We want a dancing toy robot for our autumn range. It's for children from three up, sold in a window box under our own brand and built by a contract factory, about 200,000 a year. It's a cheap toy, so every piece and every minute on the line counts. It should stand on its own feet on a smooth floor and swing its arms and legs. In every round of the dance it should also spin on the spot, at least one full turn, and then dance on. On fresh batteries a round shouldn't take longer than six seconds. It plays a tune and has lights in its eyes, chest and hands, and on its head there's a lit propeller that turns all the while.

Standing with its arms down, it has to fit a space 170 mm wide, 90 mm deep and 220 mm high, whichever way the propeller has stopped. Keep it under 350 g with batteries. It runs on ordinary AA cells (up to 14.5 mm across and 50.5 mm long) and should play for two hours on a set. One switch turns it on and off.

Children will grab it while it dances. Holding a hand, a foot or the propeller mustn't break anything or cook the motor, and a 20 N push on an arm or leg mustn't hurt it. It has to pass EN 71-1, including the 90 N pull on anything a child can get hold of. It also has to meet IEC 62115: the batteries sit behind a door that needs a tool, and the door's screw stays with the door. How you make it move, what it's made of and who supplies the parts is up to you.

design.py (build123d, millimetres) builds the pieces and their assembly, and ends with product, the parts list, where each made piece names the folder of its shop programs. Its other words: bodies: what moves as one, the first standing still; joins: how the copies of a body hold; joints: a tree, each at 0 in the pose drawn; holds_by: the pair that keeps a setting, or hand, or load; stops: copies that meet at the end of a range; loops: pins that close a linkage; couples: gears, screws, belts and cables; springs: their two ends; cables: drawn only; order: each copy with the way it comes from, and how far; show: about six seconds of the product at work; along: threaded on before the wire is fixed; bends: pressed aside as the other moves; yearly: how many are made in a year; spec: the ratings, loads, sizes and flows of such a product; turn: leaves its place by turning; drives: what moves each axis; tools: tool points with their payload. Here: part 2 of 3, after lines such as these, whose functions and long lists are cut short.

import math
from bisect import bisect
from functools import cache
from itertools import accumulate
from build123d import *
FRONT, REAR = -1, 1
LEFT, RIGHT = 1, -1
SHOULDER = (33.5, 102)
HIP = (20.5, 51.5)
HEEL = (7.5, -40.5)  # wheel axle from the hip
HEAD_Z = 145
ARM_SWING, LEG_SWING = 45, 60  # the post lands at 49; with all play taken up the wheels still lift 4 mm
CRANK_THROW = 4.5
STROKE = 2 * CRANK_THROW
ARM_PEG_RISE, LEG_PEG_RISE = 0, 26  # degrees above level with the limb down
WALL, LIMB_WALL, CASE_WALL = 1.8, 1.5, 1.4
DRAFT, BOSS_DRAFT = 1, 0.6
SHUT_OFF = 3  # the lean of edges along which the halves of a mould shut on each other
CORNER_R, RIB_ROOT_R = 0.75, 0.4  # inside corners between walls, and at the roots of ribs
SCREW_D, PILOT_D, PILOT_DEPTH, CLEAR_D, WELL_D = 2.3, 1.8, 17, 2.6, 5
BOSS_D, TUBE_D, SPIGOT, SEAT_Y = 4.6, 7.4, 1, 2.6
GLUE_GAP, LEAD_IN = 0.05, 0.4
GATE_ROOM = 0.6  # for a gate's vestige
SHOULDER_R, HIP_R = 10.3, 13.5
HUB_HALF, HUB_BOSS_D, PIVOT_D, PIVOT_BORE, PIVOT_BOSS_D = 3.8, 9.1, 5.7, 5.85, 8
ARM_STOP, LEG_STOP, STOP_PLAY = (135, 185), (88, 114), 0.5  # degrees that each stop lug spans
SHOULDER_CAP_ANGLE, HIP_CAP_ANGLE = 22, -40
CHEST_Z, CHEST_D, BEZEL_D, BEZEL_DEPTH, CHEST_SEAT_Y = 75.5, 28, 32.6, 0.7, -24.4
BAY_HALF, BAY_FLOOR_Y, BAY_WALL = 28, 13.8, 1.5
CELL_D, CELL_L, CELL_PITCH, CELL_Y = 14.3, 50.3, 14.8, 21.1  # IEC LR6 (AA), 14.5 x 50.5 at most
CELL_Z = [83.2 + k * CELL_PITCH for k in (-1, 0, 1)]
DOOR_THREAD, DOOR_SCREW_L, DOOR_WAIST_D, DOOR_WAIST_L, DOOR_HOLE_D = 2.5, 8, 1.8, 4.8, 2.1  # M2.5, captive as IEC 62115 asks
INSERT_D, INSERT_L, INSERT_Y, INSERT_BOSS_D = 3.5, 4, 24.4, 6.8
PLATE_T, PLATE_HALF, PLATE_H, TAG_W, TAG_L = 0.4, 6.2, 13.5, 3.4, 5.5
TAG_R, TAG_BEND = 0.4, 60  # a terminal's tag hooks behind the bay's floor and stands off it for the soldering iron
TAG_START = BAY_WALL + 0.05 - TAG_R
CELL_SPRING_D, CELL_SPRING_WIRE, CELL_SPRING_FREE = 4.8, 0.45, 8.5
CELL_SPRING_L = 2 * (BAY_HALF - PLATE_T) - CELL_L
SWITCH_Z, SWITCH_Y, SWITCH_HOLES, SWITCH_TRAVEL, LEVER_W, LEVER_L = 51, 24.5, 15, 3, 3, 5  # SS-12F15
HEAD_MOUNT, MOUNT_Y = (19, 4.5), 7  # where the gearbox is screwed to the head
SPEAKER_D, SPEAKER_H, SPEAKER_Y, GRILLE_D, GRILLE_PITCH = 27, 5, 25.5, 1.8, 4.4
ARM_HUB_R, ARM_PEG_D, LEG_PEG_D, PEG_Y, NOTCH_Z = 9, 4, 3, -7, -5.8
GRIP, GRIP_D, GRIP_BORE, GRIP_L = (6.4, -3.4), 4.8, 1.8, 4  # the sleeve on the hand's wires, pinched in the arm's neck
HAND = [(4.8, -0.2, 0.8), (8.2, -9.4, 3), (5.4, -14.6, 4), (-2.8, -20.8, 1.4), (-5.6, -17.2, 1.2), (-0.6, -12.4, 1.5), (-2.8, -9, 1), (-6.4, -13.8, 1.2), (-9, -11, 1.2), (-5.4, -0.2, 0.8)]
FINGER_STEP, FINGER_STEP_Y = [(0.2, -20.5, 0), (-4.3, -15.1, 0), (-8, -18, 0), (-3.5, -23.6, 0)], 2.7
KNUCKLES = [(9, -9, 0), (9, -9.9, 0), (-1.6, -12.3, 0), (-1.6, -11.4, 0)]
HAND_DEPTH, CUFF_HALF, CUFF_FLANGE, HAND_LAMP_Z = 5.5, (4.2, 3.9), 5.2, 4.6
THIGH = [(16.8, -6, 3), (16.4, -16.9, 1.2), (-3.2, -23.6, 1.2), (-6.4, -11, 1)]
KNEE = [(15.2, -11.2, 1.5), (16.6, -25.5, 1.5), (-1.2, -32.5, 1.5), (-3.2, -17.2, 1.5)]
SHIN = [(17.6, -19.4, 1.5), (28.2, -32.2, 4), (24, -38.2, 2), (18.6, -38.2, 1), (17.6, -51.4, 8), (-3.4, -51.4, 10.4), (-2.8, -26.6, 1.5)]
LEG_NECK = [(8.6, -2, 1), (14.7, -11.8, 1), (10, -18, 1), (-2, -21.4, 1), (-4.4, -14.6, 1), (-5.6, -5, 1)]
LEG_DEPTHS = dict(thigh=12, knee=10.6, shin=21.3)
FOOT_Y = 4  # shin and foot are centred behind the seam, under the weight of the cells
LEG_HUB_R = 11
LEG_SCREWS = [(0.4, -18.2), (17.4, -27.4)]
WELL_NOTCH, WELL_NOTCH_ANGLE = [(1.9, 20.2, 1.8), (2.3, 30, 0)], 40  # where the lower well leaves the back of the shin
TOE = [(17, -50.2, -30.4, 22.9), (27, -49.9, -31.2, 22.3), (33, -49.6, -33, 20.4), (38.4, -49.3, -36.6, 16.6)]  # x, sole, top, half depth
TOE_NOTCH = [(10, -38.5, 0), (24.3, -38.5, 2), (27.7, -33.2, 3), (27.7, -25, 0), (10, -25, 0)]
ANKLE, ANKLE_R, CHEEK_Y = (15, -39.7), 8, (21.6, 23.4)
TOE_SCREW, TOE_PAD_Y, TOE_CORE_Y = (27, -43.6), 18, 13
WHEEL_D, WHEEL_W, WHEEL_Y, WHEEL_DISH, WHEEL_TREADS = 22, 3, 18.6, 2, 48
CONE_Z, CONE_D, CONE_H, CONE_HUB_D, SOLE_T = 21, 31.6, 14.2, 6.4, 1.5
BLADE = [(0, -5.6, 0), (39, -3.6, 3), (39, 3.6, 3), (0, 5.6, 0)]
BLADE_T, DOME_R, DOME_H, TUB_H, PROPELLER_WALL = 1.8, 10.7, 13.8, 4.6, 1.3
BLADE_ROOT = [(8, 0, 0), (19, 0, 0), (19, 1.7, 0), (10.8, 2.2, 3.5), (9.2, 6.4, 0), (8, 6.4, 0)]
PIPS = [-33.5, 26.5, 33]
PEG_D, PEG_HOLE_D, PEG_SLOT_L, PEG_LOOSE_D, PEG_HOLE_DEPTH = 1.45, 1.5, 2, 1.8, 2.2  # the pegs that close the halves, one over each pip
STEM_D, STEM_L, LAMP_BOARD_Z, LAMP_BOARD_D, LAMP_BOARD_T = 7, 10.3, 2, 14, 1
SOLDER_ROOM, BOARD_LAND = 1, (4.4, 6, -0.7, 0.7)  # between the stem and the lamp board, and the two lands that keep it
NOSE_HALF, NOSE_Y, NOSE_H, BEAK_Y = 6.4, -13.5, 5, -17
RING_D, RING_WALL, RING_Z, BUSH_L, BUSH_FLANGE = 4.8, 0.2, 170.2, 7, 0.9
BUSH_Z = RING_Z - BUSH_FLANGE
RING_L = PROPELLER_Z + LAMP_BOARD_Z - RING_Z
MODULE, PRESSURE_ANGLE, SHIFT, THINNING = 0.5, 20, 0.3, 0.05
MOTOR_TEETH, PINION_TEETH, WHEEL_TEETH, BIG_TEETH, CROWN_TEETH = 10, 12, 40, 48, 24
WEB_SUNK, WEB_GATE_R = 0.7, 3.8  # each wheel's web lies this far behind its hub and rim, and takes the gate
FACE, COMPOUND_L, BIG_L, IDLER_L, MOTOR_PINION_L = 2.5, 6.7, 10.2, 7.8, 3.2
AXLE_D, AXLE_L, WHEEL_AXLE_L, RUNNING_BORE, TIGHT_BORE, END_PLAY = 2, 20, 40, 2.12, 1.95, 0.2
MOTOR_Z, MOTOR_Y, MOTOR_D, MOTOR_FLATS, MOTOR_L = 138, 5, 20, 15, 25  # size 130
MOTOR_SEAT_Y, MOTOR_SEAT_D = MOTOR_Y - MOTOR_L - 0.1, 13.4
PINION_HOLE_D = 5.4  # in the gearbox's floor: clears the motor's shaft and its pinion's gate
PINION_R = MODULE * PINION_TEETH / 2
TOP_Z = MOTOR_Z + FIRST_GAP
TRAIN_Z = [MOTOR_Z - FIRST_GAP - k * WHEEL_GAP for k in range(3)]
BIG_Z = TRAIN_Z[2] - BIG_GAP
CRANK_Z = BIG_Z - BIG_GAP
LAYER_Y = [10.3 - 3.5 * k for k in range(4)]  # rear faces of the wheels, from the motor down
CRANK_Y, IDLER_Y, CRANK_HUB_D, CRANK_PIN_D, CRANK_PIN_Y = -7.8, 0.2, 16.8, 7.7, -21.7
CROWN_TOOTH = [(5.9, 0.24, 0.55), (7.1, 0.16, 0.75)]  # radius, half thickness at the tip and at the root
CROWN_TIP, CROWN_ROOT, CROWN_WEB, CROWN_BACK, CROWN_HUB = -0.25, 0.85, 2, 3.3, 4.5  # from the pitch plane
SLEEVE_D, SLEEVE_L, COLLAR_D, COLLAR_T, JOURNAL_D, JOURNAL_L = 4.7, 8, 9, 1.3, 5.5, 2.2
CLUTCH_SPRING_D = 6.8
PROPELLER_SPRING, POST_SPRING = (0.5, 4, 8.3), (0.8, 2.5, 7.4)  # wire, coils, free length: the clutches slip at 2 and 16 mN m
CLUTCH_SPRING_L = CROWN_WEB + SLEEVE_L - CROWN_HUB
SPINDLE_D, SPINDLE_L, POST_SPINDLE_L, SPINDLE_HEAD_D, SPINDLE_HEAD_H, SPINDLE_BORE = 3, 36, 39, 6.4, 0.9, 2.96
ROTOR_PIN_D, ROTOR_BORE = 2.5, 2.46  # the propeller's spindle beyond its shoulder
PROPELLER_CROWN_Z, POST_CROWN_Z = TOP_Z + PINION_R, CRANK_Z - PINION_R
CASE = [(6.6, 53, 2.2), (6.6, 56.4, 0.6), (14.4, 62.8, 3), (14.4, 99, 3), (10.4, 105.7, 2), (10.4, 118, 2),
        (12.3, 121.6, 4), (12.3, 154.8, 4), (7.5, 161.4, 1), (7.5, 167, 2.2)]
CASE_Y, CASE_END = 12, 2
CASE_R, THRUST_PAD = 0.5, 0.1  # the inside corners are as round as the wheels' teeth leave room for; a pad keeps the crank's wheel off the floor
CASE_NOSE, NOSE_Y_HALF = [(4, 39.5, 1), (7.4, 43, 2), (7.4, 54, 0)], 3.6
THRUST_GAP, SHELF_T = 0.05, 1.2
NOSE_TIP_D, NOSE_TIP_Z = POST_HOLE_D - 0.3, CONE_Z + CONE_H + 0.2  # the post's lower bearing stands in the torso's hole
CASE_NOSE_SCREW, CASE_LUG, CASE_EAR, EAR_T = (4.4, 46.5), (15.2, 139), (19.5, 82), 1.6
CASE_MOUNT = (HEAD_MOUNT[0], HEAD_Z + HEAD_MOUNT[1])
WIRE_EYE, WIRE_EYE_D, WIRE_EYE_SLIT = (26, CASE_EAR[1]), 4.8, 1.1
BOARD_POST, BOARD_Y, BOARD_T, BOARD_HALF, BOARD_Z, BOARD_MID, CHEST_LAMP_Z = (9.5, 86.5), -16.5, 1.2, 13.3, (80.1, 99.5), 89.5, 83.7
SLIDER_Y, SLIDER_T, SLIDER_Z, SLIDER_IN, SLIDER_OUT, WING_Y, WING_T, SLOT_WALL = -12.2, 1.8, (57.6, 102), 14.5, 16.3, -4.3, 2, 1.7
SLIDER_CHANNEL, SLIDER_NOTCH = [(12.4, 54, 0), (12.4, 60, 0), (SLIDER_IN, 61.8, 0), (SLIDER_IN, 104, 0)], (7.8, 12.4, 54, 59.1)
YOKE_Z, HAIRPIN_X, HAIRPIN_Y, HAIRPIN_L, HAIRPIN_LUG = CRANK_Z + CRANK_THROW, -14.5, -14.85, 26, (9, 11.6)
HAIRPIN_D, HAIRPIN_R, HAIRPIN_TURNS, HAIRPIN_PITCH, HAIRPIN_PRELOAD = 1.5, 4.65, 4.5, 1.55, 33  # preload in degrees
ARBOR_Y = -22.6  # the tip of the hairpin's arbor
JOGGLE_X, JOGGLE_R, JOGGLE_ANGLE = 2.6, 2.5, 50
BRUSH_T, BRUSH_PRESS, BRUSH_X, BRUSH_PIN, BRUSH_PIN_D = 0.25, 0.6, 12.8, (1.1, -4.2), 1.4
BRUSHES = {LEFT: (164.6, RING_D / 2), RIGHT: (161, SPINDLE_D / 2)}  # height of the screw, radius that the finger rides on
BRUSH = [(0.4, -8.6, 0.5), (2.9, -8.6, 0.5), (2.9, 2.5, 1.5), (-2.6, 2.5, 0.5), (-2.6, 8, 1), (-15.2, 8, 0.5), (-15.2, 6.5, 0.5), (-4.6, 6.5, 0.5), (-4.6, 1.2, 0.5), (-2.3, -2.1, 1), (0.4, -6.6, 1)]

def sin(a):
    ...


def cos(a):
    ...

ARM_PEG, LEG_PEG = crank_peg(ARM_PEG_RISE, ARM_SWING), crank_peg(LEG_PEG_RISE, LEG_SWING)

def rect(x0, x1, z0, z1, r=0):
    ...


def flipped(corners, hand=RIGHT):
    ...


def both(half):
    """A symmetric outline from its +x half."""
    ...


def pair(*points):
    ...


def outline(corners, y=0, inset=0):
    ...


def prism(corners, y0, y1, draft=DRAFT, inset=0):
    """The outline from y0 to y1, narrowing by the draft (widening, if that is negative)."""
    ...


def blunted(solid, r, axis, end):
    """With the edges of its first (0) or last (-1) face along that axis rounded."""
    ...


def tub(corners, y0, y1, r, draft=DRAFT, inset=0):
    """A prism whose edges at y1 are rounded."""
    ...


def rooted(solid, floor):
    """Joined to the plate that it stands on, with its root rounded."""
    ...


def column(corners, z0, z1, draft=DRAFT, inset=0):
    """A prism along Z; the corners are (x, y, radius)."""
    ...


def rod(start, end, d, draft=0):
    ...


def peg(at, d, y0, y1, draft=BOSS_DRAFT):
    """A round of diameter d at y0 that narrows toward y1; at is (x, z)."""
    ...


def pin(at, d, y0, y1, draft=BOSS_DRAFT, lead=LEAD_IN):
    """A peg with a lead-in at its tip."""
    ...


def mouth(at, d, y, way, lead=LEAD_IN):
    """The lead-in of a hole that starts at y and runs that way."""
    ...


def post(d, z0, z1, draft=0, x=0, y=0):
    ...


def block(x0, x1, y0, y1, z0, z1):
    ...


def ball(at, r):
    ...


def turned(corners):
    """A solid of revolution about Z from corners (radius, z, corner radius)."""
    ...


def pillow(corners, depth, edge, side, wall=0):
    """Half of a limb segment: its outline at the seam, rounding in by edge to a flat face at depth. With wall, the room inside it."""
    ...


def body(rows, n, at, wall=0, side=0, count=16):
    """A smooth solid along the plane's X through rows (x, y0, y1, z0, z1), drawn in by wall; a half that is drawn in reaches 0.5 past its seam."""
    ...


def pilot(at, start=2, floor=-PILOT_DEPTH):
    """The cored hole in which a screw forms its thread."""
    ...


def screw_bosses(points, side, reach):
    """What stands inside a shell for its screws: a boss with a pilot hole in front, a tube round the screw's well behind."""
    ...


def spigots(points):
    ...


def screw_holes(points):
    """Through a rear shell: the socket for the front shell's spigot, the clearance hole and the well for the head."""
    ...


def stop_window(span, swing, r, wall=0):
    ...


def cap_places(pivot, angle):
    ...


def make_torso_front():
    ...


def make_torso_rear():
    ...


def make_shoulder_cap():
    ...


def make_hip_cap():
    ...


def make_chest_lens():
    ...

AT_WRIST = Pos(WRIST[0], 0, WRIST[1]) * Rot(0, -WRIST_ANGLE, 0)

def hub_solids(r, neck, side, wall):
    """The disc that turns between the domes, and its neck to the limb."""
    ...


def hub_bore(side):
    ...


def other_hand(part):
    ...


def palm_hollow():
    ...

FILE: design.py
@cache
def make_hand():
    u, v = CUFF_HALF
    with BuildPart() as hand:
        add([pillow(HAND, HAND_DEPTH, 0.9, side) for side in (FRONT, REAR)])
        for side in (FRONT, REAR):
            add(prism(rect(-u, u, -1.5, 2.9), 0, side * v, 0.6))
            add(prism(rect(-u, u, 1.65, 2.9), 0, side * CUFF_FLANGE, 0.6))
            add([prism(FINGER_STEP, side * FINGER_STEP_Y, side * (HAND_DEPTH + 1), -3), prism(KNUCKLES, side * (HAND_DEPTH - 0.4), side * (HAND_DEPTH + 1), -15)], mode=Mode.SUBTRACT)
        add(palm_hollow(), mode=Mode.SUBTRACT)
    return hand.part


# ---------------------------------------------------------------- legs


@cache
def leg_body(side, wall=0):
    thigh = pillow(THIGH, LEG_DEPTHS["thigh"], 2.2, side, wall) - peg((0, 0), 2 * (HIP_R + 0.4 + wall), -side * 2, side * 14, -DRAFT)
    return thigh.fuse(pillow(KNEE, LEG_DEPTHS["knee"], 2.2, side, wall), pillow(SHIN, LEG_DEPTHS["shin"] + side * FOOT_Y, 3.4, side, wall), *hub_solids(LEG_HUB_R, LEG_NECK, side, wall))


def wheel_opening(side):
    x, z = HEEL
    heel = [(x - 14, z - 14, 0), (x + 12.8, z - 14, 0), (x + 12.8, z + 5.4, 0), (x + 7, z + 10.4, 0), (x - 14, z + 10.4, 0)]
    return prism(heel, -side, FOOT_Y + side * (WHEEL_Y + 0.4), SHUT_OFF)


def leg_shell(side):
    (x, z), (u, v) = TOE_SCREW, LEG_SCREWS[0]
    web = prism(rect(u - 2, u + 2, v + 1.2, v + 4.6) if side == FRONT else rect(u - 7, u - 0.6, v - 3.2, v + 4.6), -side * 0.6, side * 26, -DRAFT)
    window_walls = [stop_window(LEG_STOP, LEG_SWING, LEG_HUB_R, LIMB_WALL)] * (side == REAR)
    with BuildPart() as shell:
        add(leg_body(side))
        add(leg_body(side, LIMB_WALL).cut(*screw_bosses(LEG_SCREWS, side, 26), web, peg((0, 0), HUB_BOSS_D, -side, side * 5, 0), *window_walls), mode=Mode.SUBTRACT)
        add(wheel_opening(side), mode=Mode.SUBTRACT)
        add(peg(HEEL, 5, FOOT_Y + side * (WHEEL_Y - WHEEL_DISH + END_PLAY), FOOT_Y + side * (LEG_DEPTHS["shin"] - 0.5), 0))
        add([peg(HEEL, RUNNING_BORE, 0, FOOT_Y + side * (WHEEL_AXLE_L / 2 + END_PLAY), 0), hub_bore(side)], mode=Mode.SUBTRACT)
        if side == FRONT:
            add(spigots(LEG_SCREWS))
            add(pin(LEG_PEG, LEG_PEG_D + 0.05, -HUB_HALF, PEG_Y))
        else:
            add([*screw_holes(LEG_SCREWS), stop_window(LEG_STOP, LEG_SWING, LEG_HUB_R)], mode=Mode.SUBTRACT)
            # the lower well is opened to the side, so that its mouth has no feather edge
            with Locations(Pos(LEG_SCREWS[1][0], 0, LEG_SCREWS[1][1]) * Rot(0, 90 - WELL_NOTCH_ANGLE, 0)):
                add(column(both(WELL_NOTCH), 0, WELL_D, 0), mode=Mode.SUBTRACT)
            # a boss under the shin takes the foot trim's screw
            add([peg(TOE_SCREW, BOSS_D + 0.5, 0, FOOT_Y + TOE_PAD_Y), prism([(x - 1.8, z, 0), (x + 0.3, z + 1, 0), (x - 3.4, z + 7, 0), (x - 5.9, z + 7, 0)], 0, 15, BOSS_DRAFT)])
            add([pilot(TOE_SCREW, FOOT_Y + TOE_PAD_Y + 1, TOE_CORE_Y + 1.4), peg(TOE_SCREW, 2.3, -1, TOE_CORE_Y)], mode=Mode.SUBTRACT)
    return shell.part


@cache
def make_left_leg_front():
    return leg_shell(FRONT)


@cache
def make_left_leg_rear():
    return leg_shell(REAR)


@cache
def make_right_leg_front():
    return other_hand(make_left_leg_front())


@cache
def make_right_leg_rear():
    return other_hand(make_left_leg_rear())


@cache
def toe_body(wall=0):
    (x0, *heel), (x1, sole, top, half) = TOE[0], TOE[-1]
    rows = [(x0 - bool(wall), *heel), *TOE[1:-1], *((x1 - back, sole + edge / 3, top - edge + back / 3, half - edge + back / 6) for back, edge in ((2, 0), (0.6, 0.9), (0, 2.4)))]
    return body([(x, -top, -sole, -half, half) for x, sole, top, half in rows], 5, Plane((0, 0, 0), (1, 0, 0), (0, 1, 0)), wall, 0, 12)


def shin_gap():
    """Where the shin stands between the trim's cheeks."""
    inner, heel = CHEEK_Y[0], TOE[0][0]
    taper = column([(-20, -inner - 0.5, 0), (30, -inner + 0.1, 0), (30, inner - 0.1, 0), (-20, inner + 0.5, 0)], -60, -20, 0)
    return taper & (prism(TOE_NOTCH, -30, 30, 0) + block(-30, heel, -30, 30, -56, -25))


@cache
def make_left_foot_trim():
    """The toe cap, with a cheek and an ankle boss on each side."""
    x, z = ANKLE
    (inner, outer), tip = CHEEK_Y, TOE[-1][0] - 0.05
    skirt = [(x - 3, -48.6, 0.8), (x + 5.6, -48.6, 0.8), (x + 5.6, z, 0.8), (x - 1, z, 0.8)]
    pad = column([(TOE_SCREW[0] - 4, TOE_PAD_Y, 0), (37, TOE_PAD_Y, 0), (37, outer, 0), (TOE_SCREW[0] - 4, outer, 0)], TOE_SCREW[1] - 5.4, TOE_SCREW[1] + 3.4, 0)
    with BuildPart() as trim:
        add(toe_body() & column([(0, -30, 0), (tip - 0.7, -30, 0), (tip, 0, 0), (tip - 0.7, 30, 0), (0, 30, 0)], -60, -20, 0))
        add(prism(TOE_NOTCH, -30, 30, 0), mode=Mode.SUBTRACT)
        for side in (FRONT, REAR):
            cheek = peg(ANKLE, 2 * ANKLE_R, side * (inner - 1), side * outer, 2)
            add(cheek.fillet(0.8, cheek.edges().filter_by(GeomType.CIRCLE).sort_by(Axis.Y)[-(side > 0)].edges()))
            add(prism(skirt, side * (inner - 1.6), side * (outer - 0.3), 2))
            add(Pos(0, side * (outer - 4.4), 0) * ball(ANKLE, 5.8) & block(0, 40, side * (outer - 0.2), side * 30, -60, 0))
        room = (toe_body(LIMB_WALL) & block(0, tip - 1.7, -30, 30, -60, -20)).solid()
        for hollow in (blunted(room, CORNER_R, Axis.X, -1) - pad, shin_gap()):
            add(hollow, mode=Mode.SUBTRACT)
        add([peg(TOE_SCREW, CLEAR_D, TOE_PAD_Y - 3, 30, 0), peg(TOE_SCREW, WELL_D, TOE_PAD_Y + 1.5, 30, 0)], mode=Mode.SUBTRACT)
    return trim.part


@cache
def make_right_foot_trim():
    return other_hand(make_left_foot_trim())


@cache
def make_heel_wheel():
    """A treaded rim, and a drum that meets its twin in the middle of the heel."""
    r = WHEEL_D / 2
    with BuildPart() as wheel:
        with BuildSketch():
            Circle(r)
            with PolarLocations(r + 0.1, WHEEL_TREADS, 180 / WHEEL_TREADS):
                Rectangle(0.6, 0.6, rotation=45, mode=Mode.SUBTRACT)
        extrude(amount=WHEEL_W)
        add(post(WHEEL_D - 2.6, WHEEL_W, WHEEL_Y - 0.05, DRAFT))
        add(post(WHEEL_D - 5.4, WHEEL_Y, WHEEL_DISH + 1.5, DRAFT) - post(4.8, WHEEL_Y + 1, 0, -DRAFT), mode=Mode.SUBTRACT)
        add([post(WHEEL_D - 5, -1, WHEEL_DISH, 5), post(AXLE_D + 0.15, 0, WHEEL_Y + 1, -BOSS_DRAFT)], mode=Mode.SUBTRACT)
    return wheel.part


# ---------------------------------------------------------------- post and propeller


def cone_body(wall=0):
    r = CONE_D / 2 - wall
    return turned([(0, -bool(wall), 0), (r + 0.02 * bool(wall), -bool(wall), 0), (r - 0.05, 2.4 - 0.3 * wall, 1), (r - 3.6, 8 - 0.4 * wall, 20), (7.2 - 0.6 * wall, CONE_H - wall, 2), (0, CONE_H - wall, 0)])


CONE_FLOOR = POST_CROWN_Z - CROWN_WEB - POST_SPINDLE_L - CONE_Z


@cache
def make_post_cone():
    """Pressed on until the spindle's tip stands on the floor of its bore; four ribs brace the hub."""
    ribs = [Rot(0, 0, turn) * column(rect(-CONE_D / 2, CONE_D / 2, -0.45, 0.45), CONE_FLOOR + 1, CONE_H, -BOSS_DRAFT) for turn in (45, 135)]
    with BuildPart() as cone:
        add(cone_body())
        add(cone_body(LIMB_WALL).cut(post(CONE_HUB_D - 0.4, CONE_FLOOR - LIMB_WALL, CONE_H, -DRAFT), *ribs), mode=Mode.SUBTRACT)
        add(post(SPINDLE_BORE, CONE_FLOOR, CONE_H + 1), mode=Mode.SUBTRACT)
        add(post(SPINDLE_BORE + 0.6, CONE_H, CONE_H - LEAD_IN, 45), mode=Mode.SUBTRACT)
    return cone.part


@cache
def make_post_sole():
    """A grippy disc with a skirt that is glued into the cone."""
    r = CONE_D / 2
    skirt = r - LIMB_WALL - 0.08
    with BuildPart() as sole:
        add(turned([(0, -SOLE_T + 0.5, 0), (6, -SOLE_T + 0.5, 0), (7, -SOLE_T, 0), (r - 0.3, -SOLE_T, 0.5), (r - 0.2, 0, 0), (skirt, 0, 0), (skirt - 0.03, 1.8, 0.4), (skirt - 1.4, 1.8, 0), (skirt - 1.5, 0.3, 0), (0, 0.3, 0)]))
    return sole.part


def nose(wall, z0, z1):
    """The lamp's hood at the front of the propeller's dome."""
    return column(rect(-NOSE_HALF, NOSE_HALF, NOSE_Y, -4, 2.5), z0, z1, DRAFT, wall)


def dome(wall=0):
    r, h = DOME_R - wall, DOME_H - wall
    quarter = Edge.make_ellipse(h, r, Plane((0, 0, 0), (0, 0, 1), (0, 1, 0)), start_angle=0, end_angle=90)
    return Solid.revolve(Face(Wire([quarter, Edge.make_line((r, 0, 0), (0, 0, 0)), Edge.make_line((0, 0, 0), (0, 0, h))])), 360, Axis.Z).rotate(Axis.Z, -90)


def blades(z):
    plate = column(both(BLADE), 0, z, 3)
    return plate.fillet(0.9, plate.faces().sort_by(Axis.Z)[-(z > 0)].edges())


@cache
def make_propeller_lower():
    w = PROPELLER_WALL
    with BuildPart() as tray:
        add(blades(-BLADE_T))
        add(turned([(0, 0, 0), (DOME_R, 0, 0), (DOME_R - 0.2, -TUB_H, 1.6), (0, -TUB_H, 0)]))
        add([nose(0, 0, -TUB_H + 0.3), nose(0, 0, NOSE_H)])
        for hand in (LEFT, RIGHT):
            add(column(flipped(rect(6, 26, -1.5, 1.5), hand), -1, -TUB_H - 1, 2) & prism(flipped([(5, 0, 0), (27, 0, 0), (27, -1.5, 0), (9, -TUB_H + 0.2, 0), (5, -TUB_H + 0.2, 0)], hand), -3, 3, 0))
        add([Pos(x, 0, 0) * turned([(0, -1, 0), (1.8, -1, 0), (1.7, -3.4, 1.2), (0, -3.4, 0)]) for x in PIPS])
        add([post(2 * (DOME_R - w), NOSE_H + 1, -TUB_H + w + 0.1, DRAFT), nose(w - 0.2, NOSE_H + 1, -TUB_H + w + 0.3)], mode=Mode.SUBTRACT)
        add(column(rect(-DOME_R, DOME_R, -7.6, 0), 0, NOSE_H + 1, -DRAFT), mode=Mode.SUBTRACT)
        add([post(STEM_D + 0.1, -TUB_H + 0.5, -STEM_L, BOSS_DRAFT), post(STEM_D + 0.1, -TUB_H + 0.5, LAMP_BOARD_Z - SOLDER_ROOM, BOSS_DRAFT)])
        add(column(rect(-DOME_R + 0.9, DOME_R - 0.9, -1, 1), -TUB_H + 1, 1.2) & prism(both([(DOME_R, -TUB_H, 0), (DOME_R, -0.6, 0), (STEM_D / 2, 1, 0)]), -2, 2, 0))
        # the lamp board stops on two lands, so that the slip ring's solder stands clear of the stem
        add([column(flipped(rect(*BOARD_LAND), hand), -1, LAMP_BOARD_Z) for hand in (LEFT, RIGHT)])
        add(post(RING_D + 0.04, -STEM_L, 5, -BOSS_DRAFT), mode=Mode.SUBTRACT)
        # one round hole locates the upper half, a slot in the other blade sets its angle, and the third peg stands free in its glue
        with BuildSketch():
            with Locations((PIPS[2], 0)):
                Circle(PEG_HOLE_D / 2)
            with Locations((PIPS[0], 0)):
                SlotOverall(PEG_SLOT_L, PEG_HOLE_D)
            with Locations((PIPS[1], 0)):
                Circle(PEG_LOOSE_D / 2)
        extrude(amount=-PEG_HOLE_DEPTH, mode=Mode.SUBTRACT)
    return tray.part


def beak(wall=0):
    hood = column(rect(-NOSE_HALF, NOSE_HALF, BEAK_Y, -3, 4.5), NOSE_H + 0.1 - bool(wall), NOSE_H + 4.2 - wall, 4, wall)
    return hood.fillet(2.2 - wall, hood.faces().sort_by(Axis.Z)[-1].edges())


def nose_notch():
    return column(rect(-NOSE_HALF - 0.1, NOSE_HALF + 0.1, BEAK_Y - 1, -4), NOSE_H + 0.1, -1, -SHUT_OFF)


@cache
def make_propeller_upper():
    tail = column(rect(-4, 4, 4, 14, 3), 0, 3.4, 4)
    with BuildPart() as cover:
        add([blades(BLADE_T), dome(), beak(), tail.fillet(1.6, tail.faces().sort_by(Axis.Z)[-1].edges())])
        add(turned(BLADE_ROOT) & column(both(BLADE), 0, DOME_H, 3, 1))
        add([dome(PROPELLER_WALL), beak(PROPELLER_WALL)], mode=Mode.SUBTRACT)
        add(nose_notch(), mode=Mode.SUBTRACT)
        add([post(PEG_D, 0.5, -2, x=x) for x in PIPS])
    return cover.part


# ---------------------------------------------------------------- gears, spindles and gearbox


def teeth(count, shift, gap_up):
    """An involute gear's outline, with a tooth or a gap toward +Y."""
    pitch = MODULE * count / 2
    base, root, tip = pitch * cos(PRESSURE_ANGLE), pitch - MODULE * (1.25 - shift), pitch + MODULE * (shift + (0.9 if shift > 0 else 1))
    involute = lambda r: math.tan(a := math.acos(min(base / r, 1))) - a
    thickness = MODULE * (math.pi / 2 + 2 * shift * math.tan(math.radians(PRESSURE_ANGLE))) - THINNING
    half = lambda r: thickness / (2 * pitch) + involute(pitch) - involute(r)
    low, edges = max(base, root), []
    for k in range(count):
        middle = 2 * math.pi * (k + 0.5 * gap_up) / count
        point = lambda r, way, turn=0: (r * math.sin(middle + turn + way * half(r)), r * math.cos(middle + turn + way * half(r)))
        for way in (-1, 1):
            edges.append(Edge.make_three_point_arc(point(low, way), point((low + tip) / 2, way), point(tip, way)))
            if low > root:
                edges.append(Edge.make_line(point(root, way), point(low, way)))
        edges += [Edge.make_line(point(tip, -1), point(tip, 1)), Edge.make_line(point(root, 1), point(root, -1, 2 * math.pi / count))]
    return Face(Wire(edges))


def pinion(count, z0, z1):
    return Solid.extrude(Pos(0, 0, z0) * teeth(count, SHIFT, True), (0, 0, z1 - z0))


def wheel(count, hub_d):
    """A wheel on z = 0, with its web thinned between hub and rim."""
    disc = Solid.extrude(teeth(count, -SHIFT, False), (0, 0, FACE))
    return disc - (post(MODULE * count - 4.6, 0, WEB_SUNK, 3) - post(hub_d, -1, 2, -3))


def compound_gear(count, length):
    with BuildPart() as gear:
        add(wheel(count, 5))
        add(pinion(PINION_TEETH, FACE, length))
        add(post(RUNNING_BORE, -1, length + 1), mode=Mode.SUBTRACT)
    return gear.part


@cache
def make_train_gear():
    return compound_gear(WHEEL_TEETH, COMPOUND_L)


@cache
def make_big_gear():
    return compound_gear(BIG_TEETH, BIG_L)


@cache
def make_motor_pinion():
    with BuildPart() as gear:
        add(pinion(MOTOR_TEETH, 0, MOTOR_PINION_L))
        add(post(TIGHT_BORE, -1, MOTOR_PINION_L + 1), mode=Mode.SUBTRACT)
    return gear.part


def idler_gate_pocket():
    """A quarter of the end face is sunk for the gate; the rest takes the thrust."""
    return block(0, 2 * PINION_R, 0, 2 * PINION_R, 0, GATE_ROOM)


@cache
def make_idler_pinion():
    with BuildPart() as gear:
        add(pinion(PINION_TEETH, 0, IDLER_L))
        add(post(RUNNING_BORE, -1, IDLER_L + 1), mode=Mode.SUBTRACT)
        add(idler_gate_pocket(), mode=Mode.SUBTRACT)
    return gear.part


@cache
def make_crank_gear():
    """Its hub runs in the gearbox's front wall and carries the crank pin."""
    hub, tip = CASE_Y + CRANK_Y, CRANK_Y - CRANK_PIN_Y
    with BuildPart() as gear:
        add(wheel(BIG_TEETH, 5))
        add(post(CRANK_HUB_D, FACE, hub))
        add(post(CRANK_HUB_D - 3, 0, 2.4, 2) - post(5, -1, 3, -3), mode=Mode.SUBTRACT)
        add(pin((0, -CRANK_THROW), CRANK_PIN_D, hub, tip).rotate(Axis.X, 90))
        add([post(RUNNING_BORE, -1, hub - 1), post(CRANK_PIN_D - 3, tip + 1, hub, DRAFT, y=CRANK_THROW)], mode=Mode.SUBTRACT)
    return gear.part


@cache
def make_crown_gear():
    """Free on the clutch sleeve; a spring presses it on the spindle's head, which it drives by friction. The pitch plane is z = 0."""
    (inner, *_), (outer, *_) = CROWN_TOOTH
    tooth = Solid.make_loft([outline([(-tip, CROWN_TIP, 0), (tip, CROWN_TIP, 0), (root, CROWN_ROOT, 0), (-root, CROWN_ROOT, 0)], r) for r, tip, root in CROWN_TOOTH], ruled=True)
    with BuildPart() as gear:
        add(turned([(inner - 0.2, CROWN_ROOT, 0), (outer + 0.1, CROWN_ROOT, 0), (outer + 0.05, CROWN_BACK, 0.4), (3.75, CROWN_BACK, 0), (3.7, CROWN_HUB, 0), (0, CROWN_HUB, 0), (0, CROWN_WEB, 0), (inner - 0.25, CROWN_WEB, 0)]))
        with PolarLocations(0, CROWN_TEETH):
            add(tooth)
        with BuildSketch():
            Circle(SLEEVE_D / 2 + 0.06)
        extrude(amount=CROWN_HUB, mode=Mode.SUBTRACT)
    return gear.part


@cache
def make_clutch_sleeve():
    with BuildPart() as sleeve:
        add(post(SLEEVE_D + 0.12, SLEEVE_L, 0, 0.55))
        add(post(COLLAR_D, SLEEVE_L, SLEEVE_L + COLLAR_T))
        add(post(JOURNAL_D, SLEEVE_L + COLLAR_T, SLEEVE_L + COLLAR_T + JOURNAL_L))
        add(post(SPINDLE_BORE, -1, 15), mode=Mode.SUBTRACT)
    return sleeve.part


def spindle_profile(length, shoulder=None):
    r, head = SPINDLE_D / 2, SPINDLE_HEAD_D / 2
    end = ROTOR_PIN_D / 2 if shoulder else r
    step = [(r, shoulder), (end, shoulder + r - end)] if shoulder else []
    return [(0, -SPINDLE_HEAD_H), (head - 0.25, -SPINDLE_HEAD_H), (head, -SPINDLE_HEAD_H + 0.25), (head, 0), (r, 0), *step, (end, length - LEAD_IN), (end - 0.25, length), (0, length)]


SPINDLE, POST_SPINDLE = spindle_profile(SPINDLE_L, BUSH_Z - PROPELLER_CROWN_Z - CROWN_WEB), spindle_profile(POST_SPINDLE_L)


def headed_pin(profile):
    with BuildPart() as spindle:
        add(turned([(r, z, 0) for r, z in profile]))
    return spindle.part


@cache
def make_spindle():
    """The propeller's: knurled for the sleeve and for the bush, which stops on its shoulder."""
    return headed_pin(SPINDLE)


@cache
def make_post_spindle():
    """Knurled for the sleeve and the cone."""
    return headed_pin(POST_SPINDLE)


def tube(d, wall, length):
    with BuildPart() as piece:
        with BuildSketch():
            Circle(d / 2)
            Circle(d / 2 - wall, mode=Mode.SUBTRACT)
        extrude(amount=length)
    return piece.part


@cache
def make_propeller_spring():
    return tube(CLUTCH_SPRING_D, PROPELLER_SPRING[0], CLUTCH_SPRING_L)


@cache
def make_post_spring():
    return tube(CLUTCH_SPRING_D, POST_SPRING[0], CLUTCH_SPRING_L)


@cache
def make_cell_spring():
    return tube(CELL_SPRING_D, CELL_SPRING_WIRE, CELL_SPRING_L)


@cache
def make_slip_ring():
    return tube(RING_D, RING_WALL, RING_L)


@cache
def make_insulating_bush():
    """Glued into the foot of the slip ring, 10 mm from the soldered board. Its flange stops the ring and keeps the minus brush off it."""
    bore, seat, r = ROTOR_BORE / 2, RING_D / 2 - RING_WALL - GLUE_GAP, SPINDLE_D / 2
    with BuildPart() as bush:
        add(turned([(x, z, 0) for x, z in ((r, 0), (RING_D / 2, 0), (RING_D / 2, BUSH_FLANGE), (seat, BUSH_FLANGE), (seat, BUSH_L - LEAD_IN), (seat - 0.15, BUSH_L), (bore, BUSH_L), (bore, r - bore))]))
    return bush.part


# each axle: height, front end, and the span that its gears take
AXLES = [(TOP_Z, -4.5, LAYER_Y[0] - COMPOUND_L, LAYER_Y[0]), (TRAIN_Z[0], -4.5, LAYER_Y[0] - COMPOUND_L, LAYER_Y[0]), (TRAIN_Z[1], -10, LAYER_Y[1] - COMPOUND_L, LAYER_Y[1]),
         (TRAIN_Z[2], -10, LAYER_Y[2] - COMPOUND_L, LAYER_Y[2]), (BIG_Z, -12.5, LAYER_Y[3] - BIG_L, LAYER_Y[3]), (CRANK_Z, -10.9, None, IDLER_Y)]


def case_room(side, wall=CASE_WALL):
    (x0, z0, r0), *between, (x1, z1, r1) = CASE
    corners = [(x0, z0 + CASE_END - CASE_WALL, r0), *between, (x1, z1 - CASE_END + CASE_WALL, r1)]
    return tub(both(corners), -side * 0.5, side * (CASE_Y - wall), CASE_R + CASE_WALL - wall, DRAFT, wall - 0.01)


def motor_pocket(wall, y0):
    """The flatted can's outline with room round it, from y0 to its rounded end in front of the motor's seat."""
    end = MOTOR_SEAT_Y - CASE_R - wall
    flats = prism(rect(-15, 15, MOTOR_Z - MOTOR_FLATS / 2, MOTOR_Z + MOTOR_FLATS / 2), end, y0, -BOSS_DRAFT, -0.05 - wall)
    return blunted((peg((0, MOTOR_Z), MOTOR_D + 0.1 + 2 * wall, end, y0, -BOSS_DRAFT) & flats).solid(), CASE_R + wall, Axis.Y, 0)


def ear(at, y0, y1, d=BOSS_D + 1):
    """A flat lug from the gearbox's side out to a screw."""
    x, z = at
    hand = math.copysign(1, x)
    return prism(flipped([(6, z - d / 2, 0), (abs(x) + d / 2, z - d / 2, d / 2), (abs(x) + d / 2, z + d / 2, d / 2), (6, z + d / 2, 0)], hand), y0, y1)


COLLAR_Z = PROPELLER_CROWN_Z + CROWN_WEB + SLEEVE_L - THRUST_GAP
POST_COLLAR_Z = POST_CROWN_Z - CROWN_WEB - SLEEVE_L + THRUST_GAP

def spindle_bearings():
    """Half bores: each sleeve's journal, the way for each spring, and the post's lower bearing."""
    top, bottom, bearing = CASE[-1][1], CASE[0][1], NOSE_TIP_Z + 4
    journals = [post(JOURNAL_D + 0.15, top - 3, top + 1), post(JOURNAL_D + 0.15, bottom - 0.5, bottom + 3), post(SPINDLE_D + 0.15, NOSE_TIP_Z - 1, bearing + 1)]
    return journals + [post(CLUTCH_SPRING_D + 0.5, z - 1.4, z + 1.4) for z in (COLLAR_Z, POST_COLLAR_Z)] + [post(SPINDLE_D + 1, bearing, bottom)]


def shelf(z, side):
    """A rib that takes the thrust of a sleeve's collar."""
    return prism(rect(-9, 9, z, z + SHELF_T), 0, side * CASE_Y, -BOSS_DRAFT)


def gearbox_half(side, outside, inside, hollows=()):
    with BuildPart() as case:
        add(tub(both(CASE), 0, side * CASE_Y, CASE_R + CASE_WALL))
        add(prism(both(CASE_NOSE), 0, side * NOSE_Y_HALF))
        add(post(NOSE_TIP_D, NOSE_TIP_Z, CASE_NOSE[0][1] + 1) & prism(rect(-5, 5, NOSE_TIP_Z, CASE_NOSE[1][1]), 0, side * 5))
        add([ear(at, 0, side * EAR_T) for at in pair(CASE_EAR, CASE_LUG)] + outside)
        add(case_room(side).cut(shelf(COLLAR_Z - SHELF_T, side), *inside), mode=Mode.SUBTRACT)
        add([*spindle_bearings(), *hollows, *(peg(at, CLEAR_D, -3, 3, 0) for at in pair(CASE_EAR))], mode=Mode.SUBTRACT)
    return case.part


def wire_eye(at):
    """A slit ring that keeps the wires away from slider and hairpin."""
    x, z = at
    slit = prism(rect(x - WIRE_EYE_SLIT / 2, x + WIRE_EYE_SLIT / 2, z - WIRE_EYE_D, z), 1, -3, 0)
    return peg(at, WIRE_EYE_D + 3.2, 0, -EAR_T, DRAFT).cut(peg(at, WIRE_EYE_D, 1, -3, 0), slit)


CASE_PINS = pair((16.2, CASE_EAR[1]))


@cache
def make_gearbox_front():
    hood, flat = motor_pocket(CASE_WALL, -CASE_Y + CASE_R + CASE_WALL), MOTOR_D / 2
    floor = block(-15, 15, -CASE_Y, CASE_WALL - CASE_Y, MOTOR_Z - 11, MOTOR_Z + 11)
    hood_root = rooted(hood, floor) & block(-flat, flat, -CASE_Y - RIB_ROOT_R, 0.5 - CASE_Y, MOTOR_Z - 10, MOTOR_Z + 10)
    outside = [hood, hood_root, peg((0, BIG_Z), 4.4, -CASE_Y, -13.6, 0), *(pin(at, BOSS_D, -CASE_Y, BOARD_Y, lead=0.3) for at in pair(BOARD_POST)), *map(wire_eye, pair(WIRE_EYE))]
    cradle = both([(7.6, MOTOR_Z - 9, 1), (13, MOTOR_Z - 3.6, 0), (13, MOTOR_Z + 3.6, 0), (7.6, MOTOR_Z + 9, 1)])
    inside = [rooted(prism(cradle, -0.5, 0.5 - CASE_Y, -BOSS_DRAFT), floor), *(peg((0, z), 4.3, front - END_PLAY, -CASE_Y, -BOSS_DRAFT) for z, _, front, _ in AXLES[:4])]
    inside += [peg((0, CRANK_Z), CRANK_HUB_D + 3, CASE_WALL + THRUST_PAD - CASE_Y, -CASE_Y, 0)]
    flats = prism(rect(-15, 15, MOTOR_Z - MOTOR_FLATS / 2, MOTOR_Z + MOTOR_FLATS / 2), -0.5, -1.6, 20, -0.65)
    with BuildPart() as case:
        add(gearbox_half(FRONT, outside, inside, [motor_pocket(0, 1)]))
        add([peg((0, z), 4.3, 0, front - END_PLAY) for z, _, front, _ in AXLES[:2]])
        add(peg((0, MOTOR_Z), MOTOR_SEAT_D, MOTOR_SEAT_Y - 1, MOTOR_SEAT_Y, DRAFT))
        add([peg((0, z), AXLE_D + 0.05, end - 0.1, 5, -BOSS_DRAFT) for z, end, *_ in AXLES[:5]], mode=Mode.SUBTRACT)
        add(peg((0, CRANK_Z), CRANK_HUB_D + 0.2, -9, -13, 0), mode=Mode.SUBTRACT)
        # lead-ins for the axles, the crank's hub and the motor
        add([mouth((0, z), AXLE_D + 0.15, max(front - END_PLAY, CASE_WALL - CASE_Y), -1, 0.5) for z, _, front, _ in AXLES[:5]], mode=Mode.SUBTRACT)
        add([mouth((0, CRANK_Z), CRANK_HUB_D + 0.2, CASE_WALL + THRUST_PAD - CASE_Y, -1, 0.3), peg((0, MOTOR_Z), MOTOR_D + 1.3, -0.5, -1.6, 20) & flats], mode=Mode.SUBTRACT)
        add([peg((0, MOTOR_Z), 10.4, -18, -23, 0), prism(rect(-8.4, 8.4, MOTOR_Z - 2, MOTOR_Z + 2, 1), -18, -23, 0)], mode=Mode.SUBTRACT)
        add([pilot(at, BOARD_Y - 1, -9) for at in pair(BOARD_POST)] + [peg(at, CLEAR_D, 1, -5, 0) for at in pair(CASE_NOSE_SCREW, CASE_LUG)], mode=Mode.SUBTRACT)
        # pins that locate the rear half
        add([pin(at, 1.6, 0, 1.5, 0, 0.3) for at in CASE_PINS])
    return case.part


def brush_y(hand):
    return -BRUSHES[hand][1] + BRUSH_PRESS


def wheel_windows():
    """The gear in the neck stands in a window of each side wall."""
    return [prism(flipped(rect(8, 12, TRAIN_Z[1] - 6.2, TRAIN_Z[1] + 6.2), hand), LAYER_Y[1] + 0.5, -1, -SHUT_OFF) for hand in (LEFT, RIGHT)]


@cache
def make_gearbox_rear():
    brush_screws = [(hand * BRUSH_X, z) for hand, (z, _) in BRUSHES.items()]
    brush_pins = [(hand * (BRUSH_X + BRUSH_PIN[0]), z + BRUSH_PIN[1]) for hand, (z, _) in BRUSHES.items()]
    floor = MOUNT_Y + EAR_T
    outside = [peg((0, z), 4.6, CASE_Y, end + AXLE_L + 1.2) for z, end, *_ in AXLES[:2]] + [peg(at, BOSS_D, 0, 6.6) for at in pair(CASE_NOSE_SCREW)]
    outside += [ear(at, 0, 6.6, BOSS_D + 0.1) for at in pair(CASE_LUG)] + [ear(at, 0, 6.6, BOSS_D - 0.1) for at in brush_screws]
    outside += [prism(flipped(rect(6, abs(x) + 1.4, z - 1.4, z + 2.4, 1), hand), 0, EAR_T) for hand, (x, z) in zip(BRUSHES, brush_pins)]
    outside += [shape for at in pair(CASE_MOUNT) for shape in (peg(at, TUBE_D + 0.3, 0, floor + SPIGOT), ear(at, 0, EAR_T, WELL_D + 1), ear(at, 0, MOUNT_Y, CASE_WALL))]
    inside = [shelf(POST_COLLAR_Z, REAR), *(peg((0, z), 4.3, rear + END_PLAY, CASE_Y, -BOSS_DRAFT) for z, *_, rear in AXLES)]
    can = peg((0, MOTOR_Z), MOTOR_D + 0.1, 0, MOTOR_Y + 0.05, 0)
    inside += [prism(flipped(rect(8.3, 12, MOTOR_Z - 5.2, MOTOR_Z + 5.2), hand), MOTOR_Y - 2.8, CASE_Y, -BOSS_DRAFT) - can for hand in (LEFT, RIGHT)]
    with BuildPart() as case:
        add(gearbox_half(REAR, outside, inside, wheel_windows()))
        # each brush lies on a screw boss and is set at its angle by a pin
        for hand, screw_at, pin_at in zip(BRUSHES, brush_screws, brush_pins):
            add([peg(screw_at, BOSS_D - 0.3, 0, brush_y(hand), 0), peg(pin_at, 2.6, 0, brush_y(hand), 0), pin(pin_at, BRUSH_PIN_D, brush_y(hand), brush_y(hand) - 1.1, 0, 0.3)])
        add([peg((0, z), AXLE_D + 0.05, end + AXLE_L + 0.1, -1, -BOSS_DRAFT) for z, end, *_ in AXLES], mode=Mode.SUBTRACT)
        add([mouth((0, z), AXLE_D + 0.15, rear + END_PLAY, 1, 0.3) for z, *_, rear in AXLES], mode=Mode.SUBTRACT)
        # the floor is sunk where the gates of the two upper wheels pass over it
        add([peg((0, z), 2 * WEB_GATE_R + 3, CASE_Y - CASE_WALL - 0.1, CASE_Y - CASE_WALL + 0.3, 45) - peg((0, z), 4.4, 10, CASE_Y, -BOSS_DRAFT) for z, *_ in AXLES[:2]], mode=Mode.SUBTRACT)
        add([pilot(at, 7, -3) for at in pair(CASE_NOSE_SCREW, CASE_LUG) + brush_screws], mode=Mode.SUBTRACT)
        add([peg((0, MOTOR_Z), PINION_HOLE_D, 9, 13, 0), *(peg(at, 1.7, -1, 2, 0) for at in CASE_PINS)], mode=Mode.SUBTRACT)
        # each mount has a well for its screw and a socket for the head's boss
        for at in pair(CASE_MOUNT):
            add([peg(at, WELL_D + 0.2, -1, MOUNT_Y), peg(at, CLEAR_D, 0, floor + 1, 0), peg(at, BOSS_D + 0.1, floor, floor + 2, 0), mouth(at, BOSS_D + 0.1, floor + SPIGOT, -1, 0.3)], mode=Mode.SUBTRACT)
    return case.part


def peg_slot(pivot, at, rise, swing):
    """From x, to x and height of the slot in which a limb's peg runs."""
    r = math.hypot(*at)
    return pivot[0] - r, pivot[0] - r * cos(swing - rise), pivot[1] + at[1]


ARM_SLOT, LEG_SLOT = peg_slot(SHOULDER, ARM_PEG, ARM_PEG_RISE, ARM_SWING), peg_slot(HIP, LEG_PEG, LEG_PEG_RISE, LEG_SWING)


@cache
def make_slider():
    """A greased channel that is guided by the gearbox's flanks over 29 mm or more, with a slotted wing to each arm and a slotted lug to each leg."""
    low, high = SLIDER_Z
    face, wing = SLIDER_Y - SLIDER_T, WING_Y - WING_T
    arm_r, leg_r = ARM_PEG_D / 2 + 0.12, LEG_PEG_D / 2 + 0.12
    around = lambda slot, r: rect(slot[0] - r, slot[1] + r, slot[2] - r, slot[2] + r, r - 0.2)
    gap, sweep_r = HAIRPIN_R - HAIRPIN_D / 2, CRANK_THROW + CRANK_PIN_D / 2 + 0.3
    lug = rect(*HAIRPIN_LUG, YOKE_Z - gap, YOKE_Z + gap)
    with BuildPart() as slider:
        add(prism(rect(-SLIDER_OUT, SLIDER_OUT, low, high), WING_Y, face, BOSS_DRAFT))
        # the channel's upper end leans as a shut-off
        add(prism(rect(-SLIDER_OUT - 1, SLIDER_OUT + 1, high, high + 5), WING_Y, face - 1, -SHUT_OFF), mode=Mode.SUBTRACT)
        # the hairpin's coil sits on an arbor
        add(pin((HAIRPIN_X, YOKE_Z), 2 * gap + 0.1, WING_Y, ARBOR_Y))
        add(peg((HAIRPIN_X, YOKE_Z), 2 * gap - 3.6, ARBOR_Y - 1, face, DRAFT), mode=Mode.SUBTRACT)
        add(prism(both(SLIDER_CHANNEL), WING_Y, SLIDER_Y, BOSS_DRAFT), mode=Mode.SUBTRACT)
        for hand in (LEFT, RIGHT):
            (x0, x1, z), w = ARM_SLOT, arm_r + SLOT_WALL
            add(prism(flipped(rect(*SLIDER_NOTCH), hand), WING_Y, face - 1, -BOSS_DRAFT), mode=Mode.SUBTRACT)
            add(prism(flipped([(SLIDER_IN + 0.3, high - 9, 0), (x1 + w, z - w, 3), (x1 + w, z + w, 3), (x0 - 2.4, z + w, 3), (SLIDER_IN + 0.3, high - 0.4, 0)], hand), WING_Y, wing, 0))
            eye = around(LEG_SLOT, leg_r + SLOT_WALL)
            add(prism(flipped([*eye[:2], (*eye[2][:2], 0.5), eye[3]], hand), WING_Y, wing, 0))
            for slot, r in ((ARM_SLOT, arm_r), (LEG_SLOT, leg_r)):
                add([prism(flipped(around(slot, r), hand), WING_Y + 1, wing - 1, 0), prism(flipped(around(slot, r), hand), WING_Y, WING_Y - 0.3, 45, -0.25)], mode=Mode.SUBTRACT)
        # slots whose ends are the stops, and the crank pin's window
        for (x, z), d in [*((at, BOSS_D) for at in pair(BOARD_POST)), ((0, BIG_Z), 4.7)]:
            add(prism(rect(x - d / 2 - 0.3, x + d / 2 + 0.3, z - d / 2 - 0.05, z + STROKE + d / 2 + 0.05, d / 2 - 0.1), SLIDER_Y + 1, face - 1, 0), mode=Mode.SUBTRACT)
        add(prism(rect(-sweep_r, sweep_r, CRANK_Z - sweep_r, CRANK_Z + STROKE + sweep_r, sweep_r - 0.3), SLIDER_Y + 1, face - 1, 0), mode=Mode.SUBTRACT)
        # the lug that the hairpin's tips pinch, with a nose that spreads them
        add([prism(lug, face, CRANK_PIN_Y + 1.5, BOSS_DRAFT), prism(lug, CRANK_PIN_Y + 1.5, CRANK_PIN_Y, 25, 0.1)])
    return slider.part


HAIRPIN_RISE = HAIRPIN_TURNS * HAIRPIN_PITCH
JOGGLE_RUN = (HAIRPIN_RISE - 2 * JOGGLE_R * (1 - cos(JOGGLE_ANGLE))) / sin(JOGGLE_ANGLE)
JOGGLE_END = JOGGLE_X + 2 * JOGGLE_R * sin(JOGGLE_ANGLE) + JOGGLE_RUN * cos(JOGGLE_ANGLE)


@cache
def make_hairpin():
    """The yoke in which the crank pin runs. The outer leg is joggled back, so that both lie at the root of pin and lug.
    It is wound left-handed, so that its foremost wire lies on top, where the chest is deepest.
    The pin lifts on the coil's side, where the preload carries the toy's weight. It opens by the whole stroke when a limb is held or forced."""
    corner = JOGGLE_R * math.tan(math.radians(JOGGLE_ANGLE / 2))
    with BuildLine() as outer_leg:
        FilletPolyline([(x, HAIRPIN_R, z) for x, z in ((0, HAIRPIN_RISE), (JOGGLE_X + corner, HAIRPIN_RISE), (JOGGLE_END - corner, 0), (HAIRPIN_L, 0))], radius=JOGGLE_R)
    with BuildPart() as wire:
        for half_turn in range(round(2 * HAIRPIN_TURNS)):
            coil = Edge.make_helix(HAIRPIN_PITCH, HAIRPIN_PITCH / 2, HAIRPIN_R, (0, 0, half_turn * HAIRPIN_PITCH / 2), lefthand=True).rotate(Axis.Z, -90 - 180 * half_turn)
            add(Solid.sweep(Face(Wire.make_circle(HAIRPIN_D / 2, Plane(coil @ 0, z_dir=(-(-1) ** half_turn, 0, 0)))), coil, is_frenet=True))
        add(rod((0, -HAIRPIN_R, 0), (HAIRPIN_L, -HAIRPIN_R, 0), HAIRPIN_D))
        add(Solid.sweep(Face(Wire.make_circle(HAIRPIN_D / 2, Plane((0, HAIRPIN_R, HAIRPIN_RISE), z_dir=(1, 0, 0)))), outer_leg.wire()))
    return wire.part


# ---------------------------------------------------------------- contacts and boards

BRUSH_HOLES = [((0, 0), 2.4), (BRUSH_PIN, BRUSH_PIN_D + 0.1)]


def plate_outline(cells, reach=TAG_L):
    """A contact plate across one cell or two. Its tag goes through the bay's floor, under the last cell."""
    x = (cells - 1) * CELL_PITCH / 2
    half, r = PLATE_HALF + x, 0.8 if reach == TAG_L else 0
    tag = [(x - TAG_W / 2, 0, 0.3), (x - TAG_W / 2, -reach, r), (x + TAG_W / 2, -reach, r), (x + TAG_W / 2, 0, 0.3)]
    return [(-half, 0, 0.5), *tag, (half, 0, 0.5), (half, PLATE_H, 1.5), (-half, PLATE_H, 1.5)]


TAG_HOLES = [((0, TAG_W / 2 - TAG_L), 1.2)]
BRIDGE_HOLES = [((0, PLATE_H / 2), 2)]


def stamping(corners, t, holes):
    with BuildPart() as piece:
        add(column(corners, 0, t, 0))
        for at, d in holes:
            with Locations(at):
                Hole(d / 2)
    return piece.part


@cache
def make_brush():
    return stamping(BRUSH, BRUSH_T, BRUSH_HOLES)


TAG_KNEE = Axis((0, -TAG_START, PLATE_T + TAG_R), (-1, 0, 0))
TAG_ARC = math.radians(TAG_BEND) * (TAG_R + PLATE_T / 2)
BENT_TAG = Pos(TAG_KNEE.position) * Rot(-TAG_BEND, 0, 0) * Pos(-TAG_KNEE.position) * Pos(0, TAG_ARC, 0)  # where the bend takes the tip of a terminal's tag


@cache
def make_terminal_plate():
    """With its tag bent over behind the bay's floor, as it is after fitting."""
    tip = stamping(plate_outline(1), PLATE_T, TAG_HOLES).split(Plane.XZ.offset(TAG_START + TAG_ARC))
    with BuildPart() as plate:
        add(stamping(plate_outline(1, TAG_START), PLATE_T, []))
        revolve(plate.faces().sort_by(Axis.Y)[0], TAG_KNEE, TAG_BEND)
        add(BENT_TAG * tip)
    return plate.part


@cache
def make_bridge_plate():
    """With its tag bent over behind the bay's floor, as it is after fitting."""
    r, start, left = TAG_R, TAG_START, (CELL_PITCH - TAG_W) / 2
    leg = TAG_L - start - math.pi / 2 * (r + PLATE_T / 2)
    with BuildPart() as plate:
        add(stamping(plate_outline(2, start), PLATE_T, BRIDGE_HOLES))
        with BuildSketch(Plane.YZ.offset(left)):
            with Locations((-start, PLATE_T + r)):
                Circle(r + PLATE_T)
                Circle(r, mode=Mode.SUBTRACT)
                Rectangle(2, 2, align=Align.MAX, mode=Mode.INTERSECT)
            with Locations((-start - r - PLATE_T, PLATE_T + r)):
                Rectangle(PLATE_T, leg, align=Align.MIN)
        extrude(amount=TAG_W)
    return plate.part


# the main board's own x, y from its middle; wire pads by what they feed
BOARD_HOLES = [(x, z - BOARD_MID) for x, z in pair(BOARD_POST)]
TOP_PADS = {name: [(-x, 8.3), (x, 8.3)] for name, x in (("motor", 1), ("eye anodes", 3), ("eye cathodes", 5), ("brushes", 7), ("speaker", 9))}
HAND_PADS = {hand: [(hand * 11.6, -6), (hand * 11.6, -8)] for hand in (LEFT, RIGHT)}
SUPPLY_PADS, SWITCH_PADS = [(-11.6, 5.9), (-11.6, 7.9)], [(-11.6, 3.9), (-11.6, 1.9)]


@cache
def make_main_board():
    with BuildPart() as board:
        with BuildSketch():
            with Locations((0, sum(BOARD_Z) / 2 - BOARD_MID)):
                Rectangle(2 * BOARD_HALF, BOARD_Z[1] - BOARD_Z[0])
            with Locations(*BOARD_HOLES):
                Circle(CLEAR_D / 2, mode=Mode.SUBTRACT)
        extrude(amount=BOARD_T)
    return board.part


@cache
def make_lamp_board():
    return tube(LAMP_BOARD_D, (LAMP_BOARD_D - ROTOR_PIN_D - 0.1) / 2, LAMP_BOARD_T)


# ---------------------------------------------------------------- bought parts


def pan_head_screw(d, shank):
    head, high = 0.95 * d, 0.83 * d
    with BuildPart() as screw:
        add(turned([*((r, z, 0) for r, z in shank), (head, 0, 0), (head, 0.58 * high, 0.3), (0.66 * head, high, 0.5), (0, high, 0)]))
        with BuildSketch(Plane.XY.offset(high)):
            Rectangle(d, 0.22 * d)
            Rectangle(0.22 * d, d)
        extrude(amount=-0.5 * high, mode=Mode.SUBTRACT)
    return screw.part


@cache
def make_screw(d, length):
    return pan_head_screw(d, [(0, -length), (0.1 * d, -length), (d / 2, 0.8 * d - length), (d / 2, 0)])


@cache
def make_door_screw():
    r, waist = DOOR_THREAD / 2, DOOR_WAIST_D / 2
    return pan_head_screw(SCREW_D, [(0, -DOOR_SCREW_L), (r - 0.3, -DOOR_SCREW_L), (r, 0.3 - DOOR_SCREW_L), (r, -DOOR_WAIST_L), (waist, -DOOR_WAIST_L), (waist, 0)])


@cache
def make_door_insert():
    with BuildPart() as insert:
        with BuildSketch():
            Circle(INSERT_D / 2)
            Circle(DOOR_THREAD / 2, mode=Mode.SUBTRACT)
        extrude(amount=-INSERT_L)
    return insert.part


@cache
def make_wire_sleeve():
    return tube(GRIP_D, (GRIP_D - GRIP_BORE) / 2, GRIP_L)


@cache
def make_axle(length):
    with BuildPart() as axle:
        add(post(AXLE_D, 0, length))
        chamfer(axle.edges().filter_by(GeomType.CIRCLE), 0.2)
    return axle.part


@cache
def make_cell():
    r = CELL_D / 2
    with BuildPart() as cell:
        add(turned([(0, 0, 0), (r, 0, 0.5), (r, CELL_L - 1.2, 0.5), (2.55, CELL_L - 1.2, 0), (2.55, CELL_L, 0), (0, CELL_L, 0)]))
    return cell.part


@cache
def make_led():
    with BuildPart() as led:
        add(turned([(0, 0, 0), (1.9, 0, 0), (1.9, 1, 0), (1.5, 1, 0), (1.5, 5.16, 1.45), (0, 5.16, 0)]))
        with Locations((-1.25, 0, -2), (1.25, 0, -2)):
            Box(0.5, 0.5, 4)
    return led.part


@cache
def make_motor():
    with BuildPart() as motor:
        with BuildSketch():
            Circle(MOTOR_D / 2)
            Rectangle(MOTOR_D, MOTOR_FLATS, mode=Mode.INTERSECT)
        extrude(amount=-MOTOR_L)
        add([post(10, -MOTOR_L, -MOTOR_L - 2), post(6, 0, 1.6)])
        with Locations((-7, 0, -MOTOR_L - 1.5), (7, 0, -MOTOR_L - 1.5)):
            Box(0.4, 2, 3)
        add(post(AXLE_D + 0.04, -MOTOR_L - 1, 2), mode=Mode.SUBTRACT)
    return motor.part


@cache
def make_motor_shaft():
    with BuildPart() as shaft:
        add(post(AXLE_D, -MOTOR_L - 0.9, 9.5))
    return shaft.part


@cache
def make_speaker():
    r = SPEAKER_D / 2
    with BuildPart() as speaker:
        add(turned([(0, -0.8, 0), (r - 1.5, -0.8, 0), (r - 1.5, 0, 0), (r, 0, 0), (r, -2.4, 0), (8, -3.2, 0), (7, -SPEAKER_H, 0.5), (0, -SPEAKER_H, 0)]))
    return speaker.part


@cache
def make_switch():
    with BuildPart() as switch:
        add([block(-9.75, 9.75, -2.8, 2.8, -0.4, 0), block(-5.3, 5.3, -2.8, 2.8, -5.5, 0), *(block(x - 0.25, x + 0.25, -0.8, 0.8, -8.5, -5) for x in (-3, 0, 3))])
        slot = (LEVER_W + SWITCH_TRAVEL) / 2
        add([block(-slot, slot, -LEVER_W / 2 - 0.05, LEVER_W / 2 + 0.05, -2.05, 1), *(post(2.2, -1, 1, x=x) for x in (-SWITCH_HOLES / 2, SWITCH_HOLES / 2))], mode=Mode.SUBTRACT)
    return switch.part


@cache
def make_switch_lever():
    with BuildPart() as lever:
        add(block(-LEVER_W / 2, LEVER_W / 2, -LEVER_W / 2, LEVER_W / 2, -2, LEVER_L))
    return lever.part


# ---------------------------------------------------------------- assembly

HANDS = (LEFT, RIGHT)


def forward(x, y, z):
    """A piece's Z toward the viewer, its Y up."""
    return Pos(x, y, z) * Rot(90, 0, 0)


def backward(x, y, z):
    return Pos(x, y, z) * Rot(-90, 0, 0)


def at_joint(pivot, hand):
    return Pos(hand * pivot[0], 0, pivot[1])


def on_limbs(pivot, points):
    return [(hand * (pivot[0] + x), pivot[1] + z) for hand in HANDS for x, z in points]


def in_bay(hand, z):
    """On a contact plate's outer face at that end of the bay, Z toward the cell."""
    return Plane((hand * BAY_HALF, BAY_FLOOR_Y, z), (0, 0, hand), (-hand, 0, 0)).location


if __name__ == "__main__":
    head = Pos(0, 0, HEAD_Z)
    wrists = [Rot(0, 0, turn) * at_joint(SHOULDER, LEFT) * AT_WRIST for turn in (0, 180)]
    clutches = [Pos(0, 0, PROPELLER_CROWN_Z), Pos(0, 0, POST_CROWN_Z) * Rot(180, 0, 0)]
    heels = on_limbs(HIP, [HEEL])
    plus_ends = list(zip((LEFT, RIGHT, LEFT), CELL_Z))
    long_screw, screw, small_screw = make_screw(SCREW_D, 10), make_screw(SCREW_D, 8), make_screw(2, 5)
    lever_x = SWITCH_TRAVEL / 2

    assembly = Compound(children=[
        Location() * make_torso_rear(),  # Torso rear-1
        Location() * make_torso_front(),  # Torso front-1
        forward(0, CHEST_SEAT_Y + GLUE_GAP, CHEST_Z) * make_chest_lens(),  # Chest lens-1
        *[place * make_shoulder_cap() for place in cap_places(SHOULDER, SHOULDER_CAP_ANGLE)],  # Shoulder cap
        *[place * make_hip_cap() for place in cap_places(HIP, HIP_CAP_ANGLE)],  # Hip cap
